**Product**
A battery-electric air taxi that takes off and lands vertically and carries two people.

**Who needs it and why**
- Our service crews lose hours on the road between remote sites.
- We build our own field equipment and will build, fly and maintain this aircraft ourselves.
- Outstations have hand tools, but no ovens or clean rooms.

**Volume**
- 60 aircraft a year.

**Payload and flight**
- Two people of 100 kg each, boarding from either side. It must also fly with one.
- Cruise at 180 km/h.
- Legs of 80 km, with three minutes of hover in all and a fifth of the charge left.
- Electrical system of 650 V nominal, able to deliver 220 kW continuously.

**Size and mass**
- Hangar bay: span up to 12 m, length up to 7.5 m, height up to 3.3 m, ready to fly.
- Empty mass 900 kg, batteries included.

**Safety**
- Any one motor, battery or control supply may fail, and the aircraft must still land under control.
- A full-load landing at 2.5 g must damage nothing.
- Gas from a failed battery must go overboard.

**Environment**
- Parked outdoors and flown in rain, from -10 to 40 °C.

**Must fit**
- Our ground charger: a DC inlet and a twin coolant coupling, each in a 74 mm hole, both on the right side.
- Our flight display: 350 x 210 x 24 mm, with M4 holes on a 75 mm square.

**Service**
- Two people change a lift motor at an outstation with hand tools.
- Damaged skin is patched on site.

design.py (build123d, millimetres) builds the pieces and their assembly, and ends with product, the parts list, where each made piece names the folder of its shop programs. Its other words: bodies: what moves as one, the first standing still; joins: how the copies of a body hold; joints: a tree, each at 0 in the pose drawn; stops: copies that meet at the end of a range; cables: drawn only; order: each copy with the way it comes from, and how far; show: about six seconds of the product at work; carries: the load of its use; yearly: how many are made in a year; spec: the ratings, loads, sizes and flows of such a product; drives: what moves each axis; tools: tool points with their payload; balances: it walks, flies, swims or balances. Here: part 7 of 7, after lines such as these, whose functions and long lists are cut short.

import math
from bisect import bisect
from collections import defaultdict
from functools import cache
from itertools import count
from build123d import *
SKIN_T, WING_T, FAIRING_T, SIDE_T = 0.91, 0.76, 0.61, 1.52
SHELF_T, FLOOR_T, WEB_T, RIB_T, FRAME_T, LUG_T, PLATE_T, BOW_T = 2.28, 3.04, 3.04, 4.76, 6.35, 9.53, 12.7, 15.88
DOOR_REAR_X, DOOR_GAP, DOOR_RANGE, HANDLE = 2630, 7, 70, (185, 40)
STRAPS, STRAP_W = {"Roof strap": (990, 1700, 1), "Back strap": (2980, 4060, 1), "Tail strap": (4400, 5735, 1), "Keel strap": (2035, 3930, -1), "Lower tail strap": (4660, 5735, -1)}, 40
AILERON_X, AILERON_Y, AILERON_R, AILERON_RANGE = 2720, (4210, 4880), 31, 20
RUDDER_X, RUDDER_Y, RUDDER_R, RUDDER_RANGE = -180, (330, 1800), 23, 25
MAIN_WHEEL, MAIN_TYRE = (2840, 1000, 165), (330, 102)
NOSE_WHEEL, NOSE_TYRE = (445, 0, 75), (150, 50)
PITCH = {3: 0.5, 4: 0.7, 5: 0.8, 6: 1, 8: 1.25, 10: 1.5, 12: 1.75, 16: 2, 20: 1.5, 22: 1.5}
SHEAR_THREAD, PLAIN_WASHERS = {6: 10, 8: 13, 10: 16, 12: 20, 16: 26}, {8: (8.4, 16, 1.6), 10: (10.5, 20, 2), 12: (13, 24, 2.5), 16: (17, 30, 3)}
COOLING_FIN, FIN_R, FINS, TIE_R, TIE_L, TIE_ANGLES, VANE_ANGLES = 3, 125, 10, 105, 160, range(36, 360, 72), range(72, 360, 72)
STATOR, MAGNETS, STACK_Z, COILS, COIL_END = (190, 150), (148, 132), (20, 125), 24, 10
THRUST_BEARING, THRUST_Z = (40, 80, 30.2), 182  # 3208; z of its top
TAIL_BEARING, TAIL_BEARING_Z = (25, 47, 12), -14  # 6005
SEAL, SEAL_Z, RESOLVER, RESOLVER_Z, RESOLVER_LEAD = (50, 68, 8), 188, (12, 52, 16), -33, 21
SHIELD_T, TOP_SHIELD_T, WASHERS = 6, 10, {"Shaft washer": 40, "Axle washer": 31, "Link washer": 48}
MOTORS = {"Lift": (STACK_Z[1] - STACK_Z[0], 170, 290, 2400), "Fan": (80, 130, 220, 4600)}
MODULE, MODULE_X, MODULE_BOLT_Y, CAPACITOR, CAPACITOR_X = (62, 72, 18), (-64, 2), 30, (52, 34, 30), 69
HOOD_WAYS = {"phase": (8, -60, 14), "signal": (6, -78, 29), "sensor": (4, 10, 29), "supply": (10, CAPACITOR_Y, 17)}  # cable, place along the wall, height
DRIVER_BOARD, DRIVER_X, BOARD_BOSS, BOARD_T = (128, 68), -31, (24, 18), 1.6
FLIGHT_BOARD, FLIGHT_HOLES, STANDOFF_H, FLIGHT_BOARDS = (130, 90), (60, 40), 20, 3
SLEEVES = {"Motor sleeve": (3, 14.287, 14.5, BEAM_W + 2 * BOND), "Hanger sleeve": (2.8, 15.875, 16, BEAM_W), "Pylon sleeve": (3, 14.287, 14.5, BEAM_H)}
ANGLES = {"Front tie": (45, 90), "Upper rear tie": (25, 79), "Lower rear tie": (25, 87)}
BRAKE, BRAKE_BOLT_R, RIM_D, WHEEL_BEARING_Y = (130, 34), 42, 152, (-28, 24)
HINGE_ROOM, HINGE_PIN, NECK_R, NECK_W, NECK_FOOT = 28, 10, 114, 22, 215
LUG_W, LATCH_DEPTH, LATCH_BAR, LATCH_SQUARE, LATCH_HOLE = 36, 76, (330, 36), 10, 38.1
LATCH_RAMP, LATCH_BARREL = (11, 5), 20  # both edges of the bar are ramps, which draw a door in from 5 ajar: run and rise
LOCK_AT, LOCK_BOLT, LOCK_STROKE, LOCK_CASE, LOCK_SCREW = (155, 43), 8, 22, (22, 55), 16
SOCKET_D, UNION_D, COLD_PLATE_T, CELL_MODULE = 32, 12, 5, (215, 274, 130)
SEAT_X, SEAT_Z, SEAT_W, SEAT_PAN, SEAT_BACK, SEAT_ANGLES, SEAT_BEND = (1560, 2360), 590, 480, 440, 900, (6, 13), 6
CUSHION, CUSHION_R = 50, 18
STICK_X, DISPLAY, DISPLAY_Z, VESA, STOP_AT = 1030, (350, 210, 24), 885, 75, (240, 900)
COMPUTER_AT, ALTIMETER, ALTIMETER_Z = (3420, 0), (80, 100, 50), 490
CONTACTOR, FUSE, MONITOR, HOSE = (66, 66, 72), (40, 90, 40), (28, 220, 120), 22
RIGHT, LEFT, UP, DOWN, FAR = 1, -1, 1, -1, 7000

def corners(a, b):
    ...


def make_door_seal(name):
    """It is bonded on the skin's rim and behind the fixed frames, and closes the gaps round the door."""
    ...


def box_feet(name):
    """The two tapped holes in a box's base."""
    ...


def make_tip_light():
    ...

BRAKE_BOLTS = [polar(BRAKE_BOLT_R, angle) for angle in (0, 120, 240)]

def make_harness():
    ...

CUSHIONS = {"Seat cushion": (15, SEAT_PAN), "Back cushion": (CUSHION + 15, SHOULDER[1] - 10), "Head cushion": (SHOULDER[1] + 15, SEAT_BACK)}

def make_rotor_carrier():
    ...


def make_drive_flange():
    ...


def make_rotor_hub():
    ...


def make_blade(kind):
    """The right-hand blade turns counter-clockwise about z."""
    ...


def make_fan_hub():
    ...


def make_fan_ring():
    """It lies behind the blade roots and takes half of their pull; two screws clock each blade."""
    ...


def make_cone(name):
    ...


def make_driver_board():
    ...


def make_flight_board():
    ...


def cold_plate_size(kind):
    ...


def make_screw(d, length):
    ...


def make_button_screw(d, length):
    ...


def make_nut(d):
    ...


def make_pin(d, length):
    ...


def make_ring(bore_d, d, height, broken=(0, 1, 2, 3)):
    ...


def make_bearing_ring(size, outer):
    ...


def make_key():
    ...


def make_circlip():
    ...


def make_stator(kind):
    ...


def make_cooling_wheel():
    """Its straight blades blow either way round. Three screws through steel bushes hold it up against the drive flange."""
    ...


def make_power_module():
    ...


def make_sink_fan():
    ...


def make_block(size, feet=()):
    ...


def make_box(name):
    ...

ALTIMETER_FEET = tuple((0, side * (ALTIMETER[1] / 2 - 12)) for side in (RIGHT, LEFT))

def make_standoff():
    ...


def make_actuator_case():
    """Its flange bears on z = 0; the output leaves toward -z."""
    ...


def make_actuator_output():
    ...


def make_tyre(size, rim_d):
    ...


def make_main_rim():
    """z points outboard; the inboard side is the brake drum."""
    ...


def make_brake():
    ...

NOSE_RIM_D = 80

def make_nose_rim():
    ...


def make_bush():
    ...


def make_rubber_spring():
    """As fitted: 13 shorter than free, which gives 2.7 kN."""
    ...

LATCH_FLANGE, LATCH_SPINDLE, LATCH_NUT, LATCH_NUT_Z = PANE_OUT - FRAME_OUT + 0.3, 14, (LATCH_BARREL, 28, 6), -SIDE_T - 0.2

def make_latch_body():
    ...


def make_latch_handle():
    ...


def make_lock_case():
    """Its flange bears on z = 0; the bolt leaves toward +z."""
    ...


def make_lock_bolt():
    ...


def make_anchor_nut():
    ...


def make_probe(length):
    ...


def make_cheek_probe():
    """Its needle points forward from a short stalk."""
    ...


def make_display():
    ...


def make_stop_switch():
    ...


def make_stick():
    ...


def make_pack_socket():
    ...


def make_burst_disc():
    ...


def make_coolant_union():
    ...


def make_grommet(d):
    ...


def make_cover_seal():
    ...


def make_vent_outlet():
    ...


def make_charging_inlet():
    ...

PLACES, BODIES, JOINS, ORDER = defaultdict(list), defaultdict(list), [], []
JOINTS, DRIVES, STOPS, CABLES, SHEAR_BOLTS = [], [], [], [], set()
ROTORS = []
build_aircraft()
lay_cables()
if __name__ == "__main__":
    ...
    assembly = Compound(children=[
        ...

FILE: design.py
        *[place * make_rotor_carrier() for place in PLACES["Rotor carrier"]],  # Rotor carrier
        *[place * make_drive_flange() for place in PLACES["Drive flange"]],  # Drive flange
        *[place * make_rotor_hub() for place in PLACES["Rotor hub"]],  # Rotor hub
        *[place * make_fan_hub() for place in PLACES["Fan hub"]],  # Fan hub
        *[place * make_fan_ring() for place in PLACES["Fan ring"]],  # Fan ring
        *[place * make_blade(RIGHT, "Lift") for place in PLACES["Lift blade CCW"]],  # Lift blade CCW
        *[place * make_blade(LEFT, "Lift") for place in PLACES["Lift blade CW"]],  # Lift blade CW
        *[place * make_blade(RIGHT, "Fan") for place in PLACES["Fan blade CCW"]],  # Fan blade CCW
        *[place * make_blade(LEFT, "Fan") for place in PLACES["Fan blade CW"]],  # Fan blade CW
        *[place * make_cone("Spinner") for place in PLACES["Spinner"]],  # Spinner
        *[place * make_cone("Tail cone") for place in PLACES["Tail cone"]],  # Tail cone
        *[place * make_driver_board() for place in PLACES["Driver board"]],  # Driver board
        *[place * make_flight_board() for place in PLACES["Flight board"]],  # Flight board
        *[place * make_stator("Lift") for place in PLACES["Stator"]],  # Stator
        *[place * make_stator("Fan") for place in PLACES["Fan stator"]],  # Fan stator
        *[place * make_cooling_wheel() for place in PLACES["Cooling wheel"]],  # Cooling wheel
        *[place * make_sink_fan() for place in PLACES["Sink fan"]],  # Sink fan
        *[place * make_ring(*MAGNETS[::-1], MOTORS["Lift"][0]) for place in PLACES["Magnet ring"]],  # Magnet ring
        *[place * make_ring(*MAGNETS[::-1], MOTORS["Fan"][0]) for place in PLACES["Fan magnet ring"]],  # Fan magnet ring
        *[place * make_key() for place in PLACES["Key"]],  # Key
        *[place * make_circlip() for place in PLACES["Circlip"]],  # Circlip
        *[place * make_ring(*SEAL) for place in PLACES["Shaft seal"]],  # Shaft seal
        *[place * make_bearing_ring(TAIL_BEARING, False) for place in PLACES["Small bearing inner ring"]],  # Small bearing inner ring
        *[place * make_bearing_ring(TAIL_BEARING, True) for place in PLACES["Small bearing outer ring"]],  # Small bearing outer ring
        *[place * make_bearing_ring(THRUST_BEARING, False) for place in PLACES["Thrust bearing inner ring"]],  # Thrust bearing inner ring
        *[place * make_bearing_ring(THRUST_BEARING, True) for place in PLACES["Thrust bearing outer ring"]],  # Thrust bearing outer ring
        *[place * make_ring(RESOLVER[0], 29, RESOLVER[2] - 4) for place in PLACES["Resolver rotor"]],  # Resolver rotor
        *[place * make_ring(30, *RESOLVER[1:]) for place in PLACES["Resolver stator"]],  # Resolver stator
        *[place * make_power_module() for place in PLACES["Power module"]],  # Power module
        *[place * make_block(CAPACITOR) for place in PLACES["Link capacitor"]],  # Link capacitor
        *[place * make_cover_seal() for place in PLACES["Cover seal"]],  # Cover seal
        *[place * make_grommet(4) for place in PLACES["Grommet 4"]],  # Grommet 4
        *[place * make_grommet(6) for place in PLACES["Grommet 6"]],  # Grommet 6
        *[place * make_grommet(8) for place in PLACES["Grommet 8"]],  # Grommet 8
        *[place * make_grommet(10) for place in PLACES["Grommet 10"]],  # Grommet 10
        *[place * make_block(CELL_MODULE) for place in PLACES["Cell module"]],  # Cell module
        *[place * make_block(CONTACTOR) for place in PLACES["Contactor"]],  # Contactor
        *[place * make_block(FUSE) for place in PLACES["Pack fuse"]],  # Pack fuse
        *[place * make_block(MONITOR) for place in PLACES["Pack monitor"]],  # Pack monitor
        *[place * make_pack_socket() for place in PLACES["Pack socket"]],  # Pack socket
        *[place * make_burst_disc() for place in PLACES["Burst disc"]],  # Burst disc
        *[place * make_block(cold_plate_size("Floor")) for place in PLACES["Cold plate"]],  # Cold plate
        *[place * make_block(cold_plate_size("Tall")) for place in PLACES["Tall cold plate"]],  # Tall cold plate
        *[place * make_coolant_union() for place in PLACES["Coolant union"]],  # Coolant union
        *[place * make_vent_outlet() for place in PLACES["Vent outlet"]],  # Vent outlet
        *[place * make_charging_inlet() for place in PLACES["Charging inlet"]],  # Charging inlet
        *[place * make_charging_inlet() for place in PLACES["Coolant inlet"]],  # Coolant inlet
        *[place * make_box("Power unit") for place in PLACES["Power unit"]],  # Power unit
        *[place * make_harness() for place in PLACES["Harness"]],  # Harness
        *[place * make_door_seal(RIGHT, "Front door") for place in PLACES["Right front door seal"]],  # Right front door seal
        *[place * make_door_seal(LEFT, "Front door") for place in PLACES["Left front door seal"]],  # Left front door seal
        *[place * make_door_seal(RIGHT, "Rear door") for place in PLACES["Right rear door seal"]],  # Right rear door seal
        *[place * make_door_seal(LEFT, "Rear door") for place in PLACES["Left rear door seal"]],  # Left rear door seal
        *[place * make_box("Junction box") for place in PLACES["Junction box"]],  # Junction box
        *[place * make_box("Converter") for place in PLACES["Converter"]],  # Converter
        *[place * make_box("Backup battery") for place in PLACES["Backup battery"]],  # Backup battery
        *[place * make_box("Satellite receiver") for place in PLACES["Satellite receiver"]],  # Satellite receiver
        *[place * make_block(ALTIMETER, ALTIMETER_FEET) for place in PLACES["Radar altimeter"]],  # Radar altimeter
        *[place * make_standoff() for place in PLACES["Standoff"]],  # Standoff
        *[place * make_actuator_case() for place in PLACES["Actuator case"]],  # Actuator case
        *[place * make_actuator_output() for place in PLACES["Actuator output"]],  # Actuator output
        *[place * make_main_rim() for place in PLACES["Main rim"]],  # Main rim
        *[place * make_tyre(MAIN_TYRE, RIM_D) for place in PLACES["Main tyre"]],  # Main tyre
        *[place * make_nose_rim() for place in PLACES["Nose rim"]],  # Nose rim
        *[place * make_tyre(NOSE_TYRE, NOSE_RIM_D) for place in PLACES["Nose tyre"]],  # Nose tyre
        *[place * make_brake() for place in PLACES["Drum brake"]],  # Drum brake
        *[place * make_bush() for place in PLACES["Swivel bush"]],  # Swivel bush
        *[place * make_rubber_spring() for place in PLACES["Rubber spring"]],  # Rubber spring
        *[place * make_pin(8, 80) for place in PLACES["Stop pin"]],  # Stop pin
        *[place * make_pin(HINGE_PIN, 20) for place in PLACES["Hinge pin"]],  # Hinge pin
        *[place * make_latch_body() for place in PLACES["Latch body"]],  # Latch body
        *[place * make_latch_handle() for place in PLACES["Latch handle"]],  # Latch handle
        *[place * make_ring(*LATCH_NUT) for place in PLACES["Latch nut"]],  # Latch nut
        *[place * make_lock_case() for place in PLACES["Lock case"]],  # Lock case
        *[place * make_lock_bolt() for place in PLACES["Lock bolt"]],  # Lock bolt
        *[place * make_anchor_nut() for place in PLACES["Anchor nut"]],  # Anchor nut
        *[place * make_probe(140) for place in PLACES["Pitot tube"]],  # Pitot tube
        *[place * make_cheek_probe() for place in PLACES["Cheek probe"]],  # Cheek probe
        *[place * make_display() for place in PLACES["Display"]],  # Display
        *[place * make_stop_switch() for place in PLACES["Stop switch"]],  # Stop switch
        *[place * make_ring(22, 29, 6) for place in PLACES["Ring nut"]],  # Ring nut
        *[place * make_screw(6, TIE_L) for place in PLACES["Tie bolt"]],  # Tie bolt
        *[place * make_stick() for place in PLACES["Control stick"]],  # Control stick
        *[place * make_tip_light(RIGHT) for place in PLACES["Right tip light"]],  # Right tip light
        *[place * make_tip_light(LEFT) for place in PLACES["Left tip light"]],  # Left tip light
        *[place * make_button_screw(4, 8) for place in PLACES["Button screw M4x8"]],  # Button screw M4x8
        *[place * make_button_screw(4, 10) for place in PLACES["Button screw M4x10"]],  # Button screw M4x10
        *[place * make_button_screw(5, 10) for place in PLACES["Button screw M5x10"]],  # Button screw M5x10
        *[place * make_nut(3) for place in PLACES["Nut M3"]],  # Nut M3
        *[place * make_nut(6) for place in PLACES["Nut M6"]],  # Nut M6
        *[place * make_nut(8) for place in PLACES["Nut M8"]],  # Nut M8
        *[place * make_nut(10) for place in PLACES["Nut M10"]],  # Nut M10
        *[place * make_nut(12) for place in PLACES["Nut M12"]],  # Nut M12
        *[place * make_nut(16) for place in PLACES["Nut M16"]],  # Nut M16
        *[place * make_ring(*PLAIN_WASHERS[8], ()) for place in PLACES["Washer M8"]],  # Washer M8
        *[place * make_ring(*PLAIN_WASHERS[10], ()) for place in PLACES["Washer M10"]],  # Washer M10
        *[place * make_ring(*PLAIN_WASHERS[12], ()) for place in PLACES["Washer M12"]],  # Washer M12
        *[place * make_ring(*PLAIN_WASHERS[16], ()) for place in PLACES["Washer M16"]],  # Washer M16
        *[place * make_screw(6, 30) for place in PLACES["Shear bolt M6x30"]],  # Shear bolt M6x30
        *[place * make_screw(8, 25) for place in PLACES["Shear bolt M8x25"]],  # Shear bolt M8x25
        *[place * make_screw(10, 32) for place in PLACES["Shear bolt M10x32"]],  # Shear bolt M10x32
        *[place * make_screw(12, 40) for place in PLACES["Shear bolt M12x40"]],  # Shear bolt M12x40
        *[place * make_screw(12, 47) for place in PLACES["Shear bolt M12x47"]],  # Shear bolt M12x47
        *[place * make_screw(12, 78) for place in PLACES["Shear bolt M12x78"]],  # Shear bolt M12x78
        *[place * make_screw(16, 46) for place in PLACES["Shear bolt M16x46"]],  # Shear bolt M16x46
        *[place * make_screw(16, 83) for place in PLACES["Shear bolt M16x83"]],  # Shear bolt M16x83
        *[place * make_screw(3, 8) for place in PLACES["Screw M3x8"]],  # Screw M3x8
        *[place * make_screw(3, 10) for place in PLACES["Screw M3x10"]],  # Screw M3x10
        *[place * make_screw(3, 35) for place in PLACES["Screw M3x35"]],  # Screw M3x35
        *[place * make_screw(4, 10) for place in PLACES["Screw M4x10"]],  # Screw M4x10
        *[place * make_screw(4, 12) for place in PLACES["Screw M4x12"]],  # Screw M4x12
        *[place * make_screw(5, 25) for place in PLACES["Screw M5x25"]],  # Screw M5x25
        *[place * make_screw(6, 12) for place in PLACES["Screw M6x12"]],  # Screw M6x12
        *[place * make_screw(6, 20) for place in PLACES["Screw M6x20"]],  # Screw M6x20
        *[place * make_screw(6, 25) for place in PLACES["Screw M6x25"]],  # Screw M6x25
        *[place * make_screw(6, 35) for place in PLACES["Screw M6x35"]],  # Screw M6x35
        *[place * make_screw(6, 90) for place in PLACES["Screw M6x90"]],  # Screw M6x90
        *[place * make_screw(8, 16) for place in PLACES["Screw M8x16"]],  # Screw M8x16
        *[place * make_screw(8, 20) for place in PLACES["Screw M8x20"]],  # Screw M8x20
        *[place * make_screw(8, 25) for place in PLACES["Screw M8x25"]],  # Screw M8x25
        *[place * make_screw(8, 100) for place in PLACES["Screw M8x100"]],  # Screw M8x100
        *[place * make_screw(8, 130) for place in PLACES["Screw M8x130"]],  # Screw M8x130
        *[place * make_screw(8, 150) for place in PLACES["Screw M8x150"]],  # Screw M8x150
        *[place * make_screw(10, 100) for place in PLACES["Screw M10x100"]],  # Screw M10x100
        *[place * make_screw(10, 110) for place in PLACES["Screw M10x110"]],  # Screw M10x110
        *[place * make_screw(12, 20) for place in PLACES["Screw M12x20"]],  # Screw M12x20
        *[place * make_screw(12, 25) for place in PLACES["Screw M12x25"]],  # Screw M12x25
        *[place * make_screw(12, 40) for place in PLACES["Screw M12x40"]],  # Screw M12x40
        *[place * make_screw(12, 80) for place in PLACES["Screw M12x80"]],  # Screw M12x80
        *[place * make_screw(12, 110) for place in PLACES["Screw M12x110"]],  # Screw M12x110
    ])


# ================================================================ The product

SHEET, PLATE, STRONG, EXTRUDED = "aluminium 5052-H32", "aluminium 6061-T6", "aluminium 7075-T6", "aluminium 6063-T6"
STEEL, WELDED, STAINLESS = "alloy steel 42CrMo4", "structural steel S355", "stainless steel 304"
FORMED, GLAZING, FOAM, BOARD = "ASA", "acrylic", "foam", "FR4"
SILVER, BLACK, DARK, TINT = "#b9bcc8 paint", "#111115 paint", "#2a2b30 paint", "#0c0c12 plastic"
RING = ["#a4c6f4 paint", "#8f96ee paint", "#a574e0 paint", "#a83cc8 paint", "#a22cb4 paint"]
BARE, ANODISED, PLATED, FABRIC, GREEN = "aluminium", "anodised aluminium", "zinc steel", "dark grey foam", "green plastic"
PRIMED = "#8f949b paint"  # epoxy primer on all 7075 of the airframe, over anodising where the piece fits the tank

# Material, finish, pieces; those marked * are made for the right and for the left side
MADE = [
    (SHEET, SILVER, ["*belly skin", "*roof skin", "*back skin", "*flank skin", "*tail skin", "*root fillet", "Belly cover", "Spine",
     "Ventral fairing", "*inner upper wing skin", "*inner lower wing skin", "*outer upper wing skin", "*outer lower wing skin", "*inner fin skin",
     "*upper leg skin", "*upper pylon skin", "*outer fin skin", "*lower leg skin", "*lower pylon skin", "Boom keel", "Inner front saddle",
     "Inner rear saddle", "Inner duct skin", "Outer front saddle", "Outer rear saddle", "Outer duct skin", "Aileron skin", "Ruddervator skin",
     "Actuator cover", "Tail hatch", *STRAPS]),
    (SHEET, BLACK, ["*screen post", "Duct barrel", "Duct lip", "Spinner", "Tail cone"]),
    (FORMED, SILVER, ["Nose cap", "Tail cap", "Nose leg fairing", "*inner wheel fairing", "*outer wheel fairing"]),
    (FORMED, BLACK, ["Nose hatch", "Front pod top", "Front pod bottom", "Rear pod top", "Rear pod bottom"]),
    ("PC V0", "dark grey plastic", ["Inverter cover"]),
    (GLAZING, TINT, ["Windscreen", "*front light", "*front door pane", "*pillar pane", "*rear door pane", "*rear light", "*door head"]),
    (SHEET, RING[0], ["*front light frame"]),
    (SHEET, RING[1], ["*front door frame"]),
    (SHEET, RING[2], ["*pillar"]),
    (SHEET, RING[3], ["*rear door frame"]),
    (SHEET, RING[4], ["*rear light frame"]),
    (PLATE, DARK, ["Main frame", "Nose frame", "Pillar hoop", "Front swan neck 1", "Rear swan neck 1", "Front swan neck 2", "Rear swan neck 2",
     "Floor", "Rear shelf", "Nose shelf", "Front keeper", "Rear keeper", "Front door rib", "Rear door rib", "Upper latch rib", "Lower latch rib", "Seat side"]),
    (PLATE, "yellow paint", ["Stop guard"]),
    (PLATE, BARE, ["Nose ring", "Keel", "Bay frame 1", "Tail frame 1", "Pylon frame 1", "Wing rib 1", "Aileron rib 1", "Fin nose rib 1", "Leg rib 1",
     "Duct ring 1", "Front pod former 1", "Rear pod former 1", "Bay frame 2", "Tail frame 2", "Pylon frame 2", "Wing rib 2", "Aileron rib 2",
     "Fin nose rib 2", "Leg rib 2", "Duct ring 2", "Front pod former 2", "Rear pod former 2", "Wing rib 3", "Wing rib 4", "Wing rib 5", "Wing rib 6",
     "Cone frame", "Tail ring", "Rear keel", "Front hinge lug", "Rear hinge lug", "Fin root rib", "Fin top rib", "Pack frame", "Pack bar",
     "Boom former", "Pylon rib", "Fairing plate", "Nose former", "Pack end", "Tall pack end", "Boom beam", "Tail beam", "Nose beam",
     "Spar block", "Bow spacer", "Swivel sleeve", "Seat rail", "Pod cleat 1", "Pod cleat 2", "Fairing cleat", "Tip rib", "Wheel spacer", "Bump tube"]),
    (STRONG, PRIMED, ["Fin yoke", "Fin spar", "Root rib", "Boom hanger", "Front knee splice", "Inner front spar", "Outer front spar", "Rear centre splice",
     "Rear knee splice", "Inner rear spar", "Outer rear spar", "Gear bow", "Drop link", "Leg block", "Front centre splice", "Front centre doubler",
     "Front knee doubler", "Gear knee"]),
    (STRONG, ANODISED, ["Rotor carrier", "Drive flange", "Stop post", "Harness bar", "Aileron end", "Ruddervator end", "Latch bar", "Latch plate", "Pack band",
     "Tall pack band", *SLEEVES]),
    (STRONG, DARK, ["Roof beam"]),
    (STEEL, PLATED, ["Axle"]),
    (WELDED, PLATED, ["Belt anchor"]),
    (PLATE, SILVER, ["Fin tip"]),
    (PLATE, BLACK, ["Vane", "Resolver cap", "Pylon beam", "Top shield", "Bottom shield"]),
    (STAINLESS, STAINLESS, [*WASHERS, "Spring seat", "Pack lid", "Pack wrapper", "Pack wall", "Tall pack lid", "Tall pack wrapper", "Tall pack wall"]),
    (STRONG, BLACK, ["Blade clamp", "Rotor hub", "Fan hub", "Fan ring", "Lift blade CCW", "Lift blade CW", "Fan blade CCW", "Fan blade CW"]),
    (PLATE, ANODISED, ["Computer lid"]),
    (WELDED, BLACK, ["Nose fork", "Nose stem"]),
    (SHEET, DARK, ["Seat shell"]),
    (SHEET, BARE, ["Motor cowl", "Nose strap", *ANGLES, "*inner nose liner", "*inner box liner", "*outer nose liner", "*outer box liner"]),
    (FOAM, FABRIC, [*CUSHIONS]),
    (EXTRUDED, BLACK, ["Motor housing"]),
    (EXTRUDED, ANODISED, ["Heat sink", "Cable duct"]),
    (STEEL, STEEL, ["Shaft"]),
    (BOARD, GREEN, ["Driver board", "Flight board"]),
]


def thread(d, spots, z0, z1, male=False):
    return [{"male": male, "d": d, "pitch": PITCH[d], "from": [x, y, z0], "to": [x, y, z1]} for x, y in spots]


def bought(what, material, finish, grams, **more):
    return {"bought": what, "material": material, "finish": finish, "grams": grams, **more}


def box_threads(name):
    return thread(6, box_feet(name), 0, 14)


ACTUATOR_UNIT, LATCH_UNIT = "brushless rotary servo actuator 28 V 60 W, 150:1, 20 N m, with position sensor", "quarter-turn door latch with flush push-out handle, key lock and detents"
LOCK_UNIT = "linear servo actuator 28 V 5 W, 20 N, stroke 22, with worm gear motor, 8 mm locking bolt, end switches and hand release"
BED_GRAMS = {"front light": 35, "front door pane": 110, "pillar pane": 75, "rear door pane": 115, "rear light": 110, "door head": 105}
CORE_GRAMS = {"inner nose": 370, "inner box": 420, "outer nose": 140, "outer box": 240}
GLAZING_TAPE = "acrylic foam structural glazing tape 2.3 thick, cut to shape"
THRUST_UNIT, MAIN_UNIT, NOSE_UNIT = "double-row angular-contact ball bearing 3208-2RS", "main wheel with brake drum and 4.00-6 tyre", "tail wheel 150 x 50 with sealed bearings"
BOUGHT = {
    "Stator": bought("frameless motor stator 190 x 105, two potted three-phase windings for 650 V and 2400 rpm, 170 N m 43 kW, 290 N m for 30 s, with thermistors", "copper", "copper", 7900),
    "Fan stator": bought("frameless motor stator 190 x 80, two potted three-phase windings for 650 V and 4600 rpm, 130 N m 63 kW, 220 N m for 30 s, with thermistors", "copper", "copper", 6300),
    "Cooling wheel": bought("radial cooling fan wheel for electric motors, 200 mm, bore 60, with three bushed screw holes", "PA6-GF30", "black plastic", 170),
    "Sink fan": bought("twin axial fan 80 x 40 x 28, 28 V 20 W, 90 m3/h, IP68", "PBT-GF30", "black plastic", 110),
    "Magnet ring": bought("frameless motor rotor 148 x 105, NdFeB magnets in a carbon sleeve", "steel", "dark grey plastic", 2750),
    "Fan magnet ring": bought("frameless motor rotor 148 x 80, NdFeB magnets in a carbon sleeve", "steel", "dark grey plastic", 2100),
    "Key": bought("parallel key DIN 6885 A 10 x 8 x 28", "steel", "steel", 16),
    "Circlip": bought("internal circlip DIN 472 80 x 2.5", "spring steel", "blackened steel", 22, flexible=True),
    "Shaft seal": bought("radial shaft seal DIN 3760 AS 50 x 68 x 8", "rubber FKM", "black rubber", 22),
    "Small bearing inner ring": {"bought": "BEARING 6005"},
    "Small bearing outer ring": {"bought": "BEARING 6005"},
    "Thrust bearing inner ring": bought(THRUST_UNIT, "bearing steel 100Cr6", "steel", 200),
    "Thrust bearing outer ring": bought(THRUST_UNIT, "bearing steel 100Cr6", "steel", 440),
    "Resolver rotor": bought("frameless dual-wound resolver rotor, size 21", "steel", "steel", 45),
    "Resolver stator": bought("frameless dual-wound resolver stator, size 21, 7 V 10 kHz", "steel", "copper", 130),
    "Power module": bought("SiC three-phase power module 1200 V 100 A with gate drivers and current sensors", "PBT-GF30", "black plastic", 190,
                           threads=thread(3, corners(*BOARD_BOSS), MODULE[2], MODULE[2] - 9)),
    "Link capacitor": bought("DC link film capacitor 50 uF 900 V", "PBT-GF30", "light grey plastic", 75),
    "Cover seal": bought("flat gasket 1.5 thick, 50 Shore A, die-cut", "rubber EPDM", "black rubber", 9),
    **{f"Grommet {d}": bought(f"sealing grommet IP67 for a {d} mm cable", "rubber EPDM", "black rubber", 1) for d, *_ in HOOD_WAYS.values()},
    "Cell module": bought("lithium-ion pouch cell module 163 V 29 Ah with cell monitor, protection and thermistors", "aluminium", "#3a5f9a plastic", 16000),
    "Contactor": bought("sealed DC contactor 900 V 250 A, 28 V coil", "PBT-GF30", "black plastic", 400),
    "Pack fuse": bought("DC fuse 900 V 200 A in its holder", "ceramic", "white plastic", 220),
    "Pack monitor": bought("battery management unit with its own supply from the pack, precharge, coil drivers, stop input and insulation monitor", "aluminium", "dark grey plastic", 600),
    "Pack socket": bought("keyed high-voltage panel socket 1000 V 200 A with interlock and signal pins", "PA6-GF30", "orange plastic", 90),
    "Burst disc": bought("battery vent with burst disc, opens at 0.2 bar, for a 22 mm hose", "stainless steel 304", "steel", 30),
    "Cold plate": bought("roll-bond liquid cold plate 1010 x 274 with thermal pads", "aluminium", "aluminium", 1100),
    "Tall cold plate": bought("roll-bond liquid cold plate 560 x 274 with thermal pads, and fins between the modules", "aluminium", "aluminium", 800),
    "Coolant union": bought("bulkhead hose union 12 mm", "aluminium", "aluminium", 5),
    "Coolant inlet": bought("twin dry-break coolant coupling with sealed cap", "PA6-GF30", "black plastic", 250),
    "Vent outlet": bought("flanged skin fitting for a 22 mm hose", "stainless steel 304", "steel", 25),
    "Charging inlet": bought("DC charging inlet 1000 V 125 A with sealed cap and interlock", "PA6-GF30", "black plastic", 550),
    "Power unit": bought("solid-state power distribution unit 28 V 80 A, 32 protected outputs to 15 A with plugs, CAN hub", "aluminium", "black paint", 700, threads=box_threads("Power unit")),
    "Harness": bought("four-point aircraft harness with rotary buckle, 50 mm webbing, 13 kN", "fabric", "black fabric", 750),
    **{f"{hand} {door} door seal": bought("ribbed sponge rubber door seal strip 4 thick, 40 N/m at 30% squeeze, cut to length and joined to a ring", "rubber EPDM", "black rubber", 110) for hand in ("Right", "Left") for door in ("front", "rear")},
    **{f"{hand} {pane} bed": bought(GLAZING_TAPE, "foam", "black rubber", grams) for hand in ("Right", "Left") for pane, grams in BED_GRAMS.items()},
    "Windscreen bed": bought(GLAZING_TAPE, "foam", "black rubber", 150),
    **{f"{hand} {strip} core": bought("aluminium honeycomb 10 thick, 50 kg/m3, cut to outline", "aluminium", "aluminium", grams) for hand in ("Right", "Left") for strip, grams in CORE_GRAMS.items()},
    "Junction box": bought("high-voltage junction box 900 V for one pack, 6 fused outputs, charge contactor", "PA6-GF30 V0", "dark grey plastic", 1600, threads=box_threads("Junction box")),
    "Converter": bought("DC converter 650 V to 28 V 1.5 kW", "aluminium", "black paint", 1800, threads=box_threads("Converter")),
    "Backup battery": bought("lithium iron phosphate battery 26 V 5 Ah with protection and thermistor", "ABS V0", "black plastic", 1400, threads=box_threads("Backup battery")),
    "Satellite receiver": bought("GNSS receiver with antenna, 28 V 1 W", "ABS", "black plastic", 130, threads=box_threads("Satellite receiver")),
    "Radar altimeter": bought("radar altimeter and obstacle sensor 28 V 5 W", "aluminium", "black plastic", 400, threads=thread(6, ALTIMETER_FEET, 0, 14)),
    "Standoff": bought("hexagon standoff M3 x 20, male and female", "brass", "brass", 4, threads=thread(3, [(0, 0)], 0, -8, True) + thread(3, [(0, 0)], STANDOFF_H, STANDOFF_H - 9)),
    "Actuator case": bought(ACTUATOR_UNIT, "aluminium", "black paint", 800),
    "Actuator output": bought(ACTUATOR_UNIT, "steel", "steel", 100),
    "Main rim": bought(MAIN_UNIT, "aluminium", "aluminium", 1500),
    "Main tyre": bought(MAIN_UNIT, "rubber NR", "black rubber", 2300),
    "Nose rim": bought(NOSE_UNIT, "aluminium", "aluminium", 300),
    "Nose tyre": bought(NOSE_UNIT, "rubber NR", "black rubber", 600),
    "Drum brake": bought("drum brake 130 with electric parking lock, 28 V 20 W", "aluminium", "dark grey paint", 900, threads=thread(6, BRAKE_BOLTS, 0, 14)),
    "Swivel bush": bought("flanged bronze bush, 1.25 inch bore", "sintered bronze", "bronze", 45),
    "Rubber spring": bought("hollow polyurethane rubber spring 52 x 38.5 x 187 free, 210 N/mm", "rubber PU", "black rubber", 200),
    "Stop pin": {"bought": "ISO2338 8x80"},
    "Hinge pin": {"bought": "ISO2338 10x20"},
    "Latch body": bought(LATCH_UNIT, "zinc", "black paint", 100, threads=thread(LATCH_BARREL, [(0, 0)], -SIDE_T, 0.5 - LATCH_DEPTH, True)),
    "Latch nut": bought("ring nut M20 x 1.5", "steel", "zinc steel", 14, threads=thread(LATCH_BARREL, [(0, 0)], 0, LATCH_NUT[2])),
    "Lock case": bought(LOCK_UNIT, "aluminium", "black paint", 60),
    "Lock bolt": bought(LOCK_UNIT, "stainless steel 304", "steel", 30),
    "Latch handle": bought(LATCH_UNIT, "aluminium", "black paint", 110, threads=thread(8, [(0, 0)], -LATCH_DEPTH - LUG_T, 18 - LATCH_DEPTH - LUG_T)),
    "Anchor nut": bought("bonded anchor nut M5", "stainless steel 304", "steel", 2, threads=thread(5, [(0, 0)], 0, 7)),
    "Pitot tube": bought("pitot-static probe with air data sensor, 28 V 2 W", "aluminium", "aluminium", 60),
    "Cheek probe": bought("flow angle probe, 28 V 1 W", "aluminium", "black paint", 25),
    "Display": bought("flight display 15 inch, 28 V 25 W", "aluminium", "black plastic", 1900, threads=thread(4, corners(VESA / 2, VESA / 2), 0, 10)),
    "Stop switch": bought("emergency stop switch 22 mm, four separate contacts, 28 V 6 A", "PA6", "red plastic", 60, threads=thread(22, [(0, 0)], 0, -20, True)),
    "Ring nut": bought("ring nut M22 x 1.5 for panel switches", "PA6", "black plastic", 3, threads=thread(22, [(0, 0)], 0, 6)),
    "Tie bolt": bought("motor tie bolt M6 x 160 with hexagon socket head, class 12.9", "steel", "blackened steel", 37, threads=thread(6, [(0, 0)], 30 - TIE_L, -TIE_L, True)),
    "Control stick": bought("fly-by-wire control stick with two channels, 28 V 2 W", "aluminium", "black plastic", 1100, threads=thread(6, [(0, -30), (0, 30)], 0, 14)),
    "Right tip light": bought("green LED position light strip 28 V 4 W", "PC", "#1f9a4a plastic", 45),
    "Left tip light": bought("red LED position light strip 28 V 4 W", "PC", "#c0303a plastic", 45),
    **{f"Shear bolt M{d}x{length}": bought(f"close-tolerance Ti-6Al-4V shear bolt M{d} x {length} with a {length - SHEAR_THREAD[d]} mm plain shank", "titanium", "steel", round(0.0035 * d * d * (length + 2 * d)),
                                           threads=thread(d, [(0, 0)], SHEAR_THREAD[d] - length, -length, True)) for d, length in sorted(SHEAR_BOLTS)},
}
STANDARDS = {"Screw": "ISO4762", "Button screw": "ISO7380", "Nut": "ISO10511", "Washer": "ISO7089"}


def pieces():
    listed = dict(BOUGHT)
    for material, finish, names in MADE:
        for entry in names:
            for name in [hand + entry[1:] for hand in ("Right ", "Left ")] if entry[0] == "*" else [entry]:
                listed[name] = {"folder": name.lower().replace(" ", "_"), "material": material, "finish": finish}
    for name in PLACES:
        kind, _, size = name.rpartition(" ")
        if kind in STANDARDS:
            listed[name] = {"bought": f"{STANDARDS[kind]} {size}"}
    return listed


def spin(turns):
    return {name: hand * 360 * turns for name, hand in ROTORS}


def surfaces(share):
    return {"right aileron": share * AILERON_RANGE, "left aileron": -share * AILERON_RANGE, "right ruddervator": share * RUDDER_RANGE, "left ruddervator": -share * RUDDER_RANGE}


DOORS, LATCHES, FLIGHT_LOCKS = ([j["name"] for j in JOINTS if j["name"].endswith(kind)] for kind in ("door", "latch", "lock"))

product = {
    "name": "Passenger eVTOL air taxi",
    "yearly": 60,
    "pieces": pieces(),
    "bodies": dict(BODIES),
    "joins": JOINS,
    "joints": JOINTS,
    "stops": STOPS,
    "drives": DRIVES,
    "balances": True,
    "tools": [{"on": f"Seat shell-{k + 1}", "at": [x - SEAT_PAN / 3, 0, SEAT_Z + 2 * CUSHION], "payload_kg": 100} for k, x in enumerate(SEAT_X)],
    "carries": [{"on": [f"Seat shell-{k + 1}"], "newtons": 1000} for k in range(len(SEAT_X))],
    # 650 V: four 19 kWh packs, 200 A each, are four separate channels, each with its own junction box. Their fused outputs feed the twenty power modules
    #   (lift 60 A, fan 70 A at peak) through orange twin cables, and each module feeds one winding through a three-phase lead. The two windings of a motor
    #   hang on different packs. The charging line reaches each pack over a contactor in its box, which is open in flight.
    # 28 V, 54 A from each of two converters on different packs, each held up by its own backup battery, to two power units. From their protected outputs grey
    #   cables carry 28 V and that unit's CAN bus. Both units feed the stick, each of the three flight boards (0.2 A) and each of the ten driver boards with its fan
    #   (1.2 A), through a plug, a fuse and a diode of their own; each control surface has one actuator (4 A) on each unit. Either unit carries the whole aircraft.
    #   Brakes, flight locks, lights, display, receivers and probes hang on one. The flight boards switch no load: they give their orders over the buses.
    # Each winding of a resolver, and its motor's thermistors, end on that channel of the driver board.
    # Each pack's monitor holds its two contactors (3 A to pull in) from its own cells. The guarded stop switch has a contact and a lead for each monitor, by way
    #   of the junction box and the pack's cable. Pressed, it cuts all drives; a broken lead only gives a warning, and in flight the monitors wait for a second press.
    # A black hose leads each pack's burst disc overboard. Blue hoses join the cold plates in one loop, through which the charger's chiller pumps on the ground.
    "cables": CABLES,
    "order": ORDER,
    "show": [{"move": dict.fromkeys(LATCHES, 90), "seconds": 0.3}, {"move": dict.fromkeys(DOORS, DOOR_RANGE), "seconds": 0.9},
             {"move": dict.fromkeys(DOORS, 0), "seconds": 0.9}, {"move": dict.fromkeys(LATCHES, 0), "seconds": 0.3}, {"move": dict.fromkeys(FLIGHT_LOCKS, LOCK_STROKE), "seconds": 0.2},
             {"move": spin(1) | surfaces(1), "seconds": 1.2, "steady": True}, {"move": spin(3) | surfaces(-1), "seconds": 1.4, "steady": True},
             {"move": spin(5) | surfaces(0), "seconds": 1.2, "steady": True}],
    "spec": {"grams": 900000, "volts": 650, "watts": 220000},
}
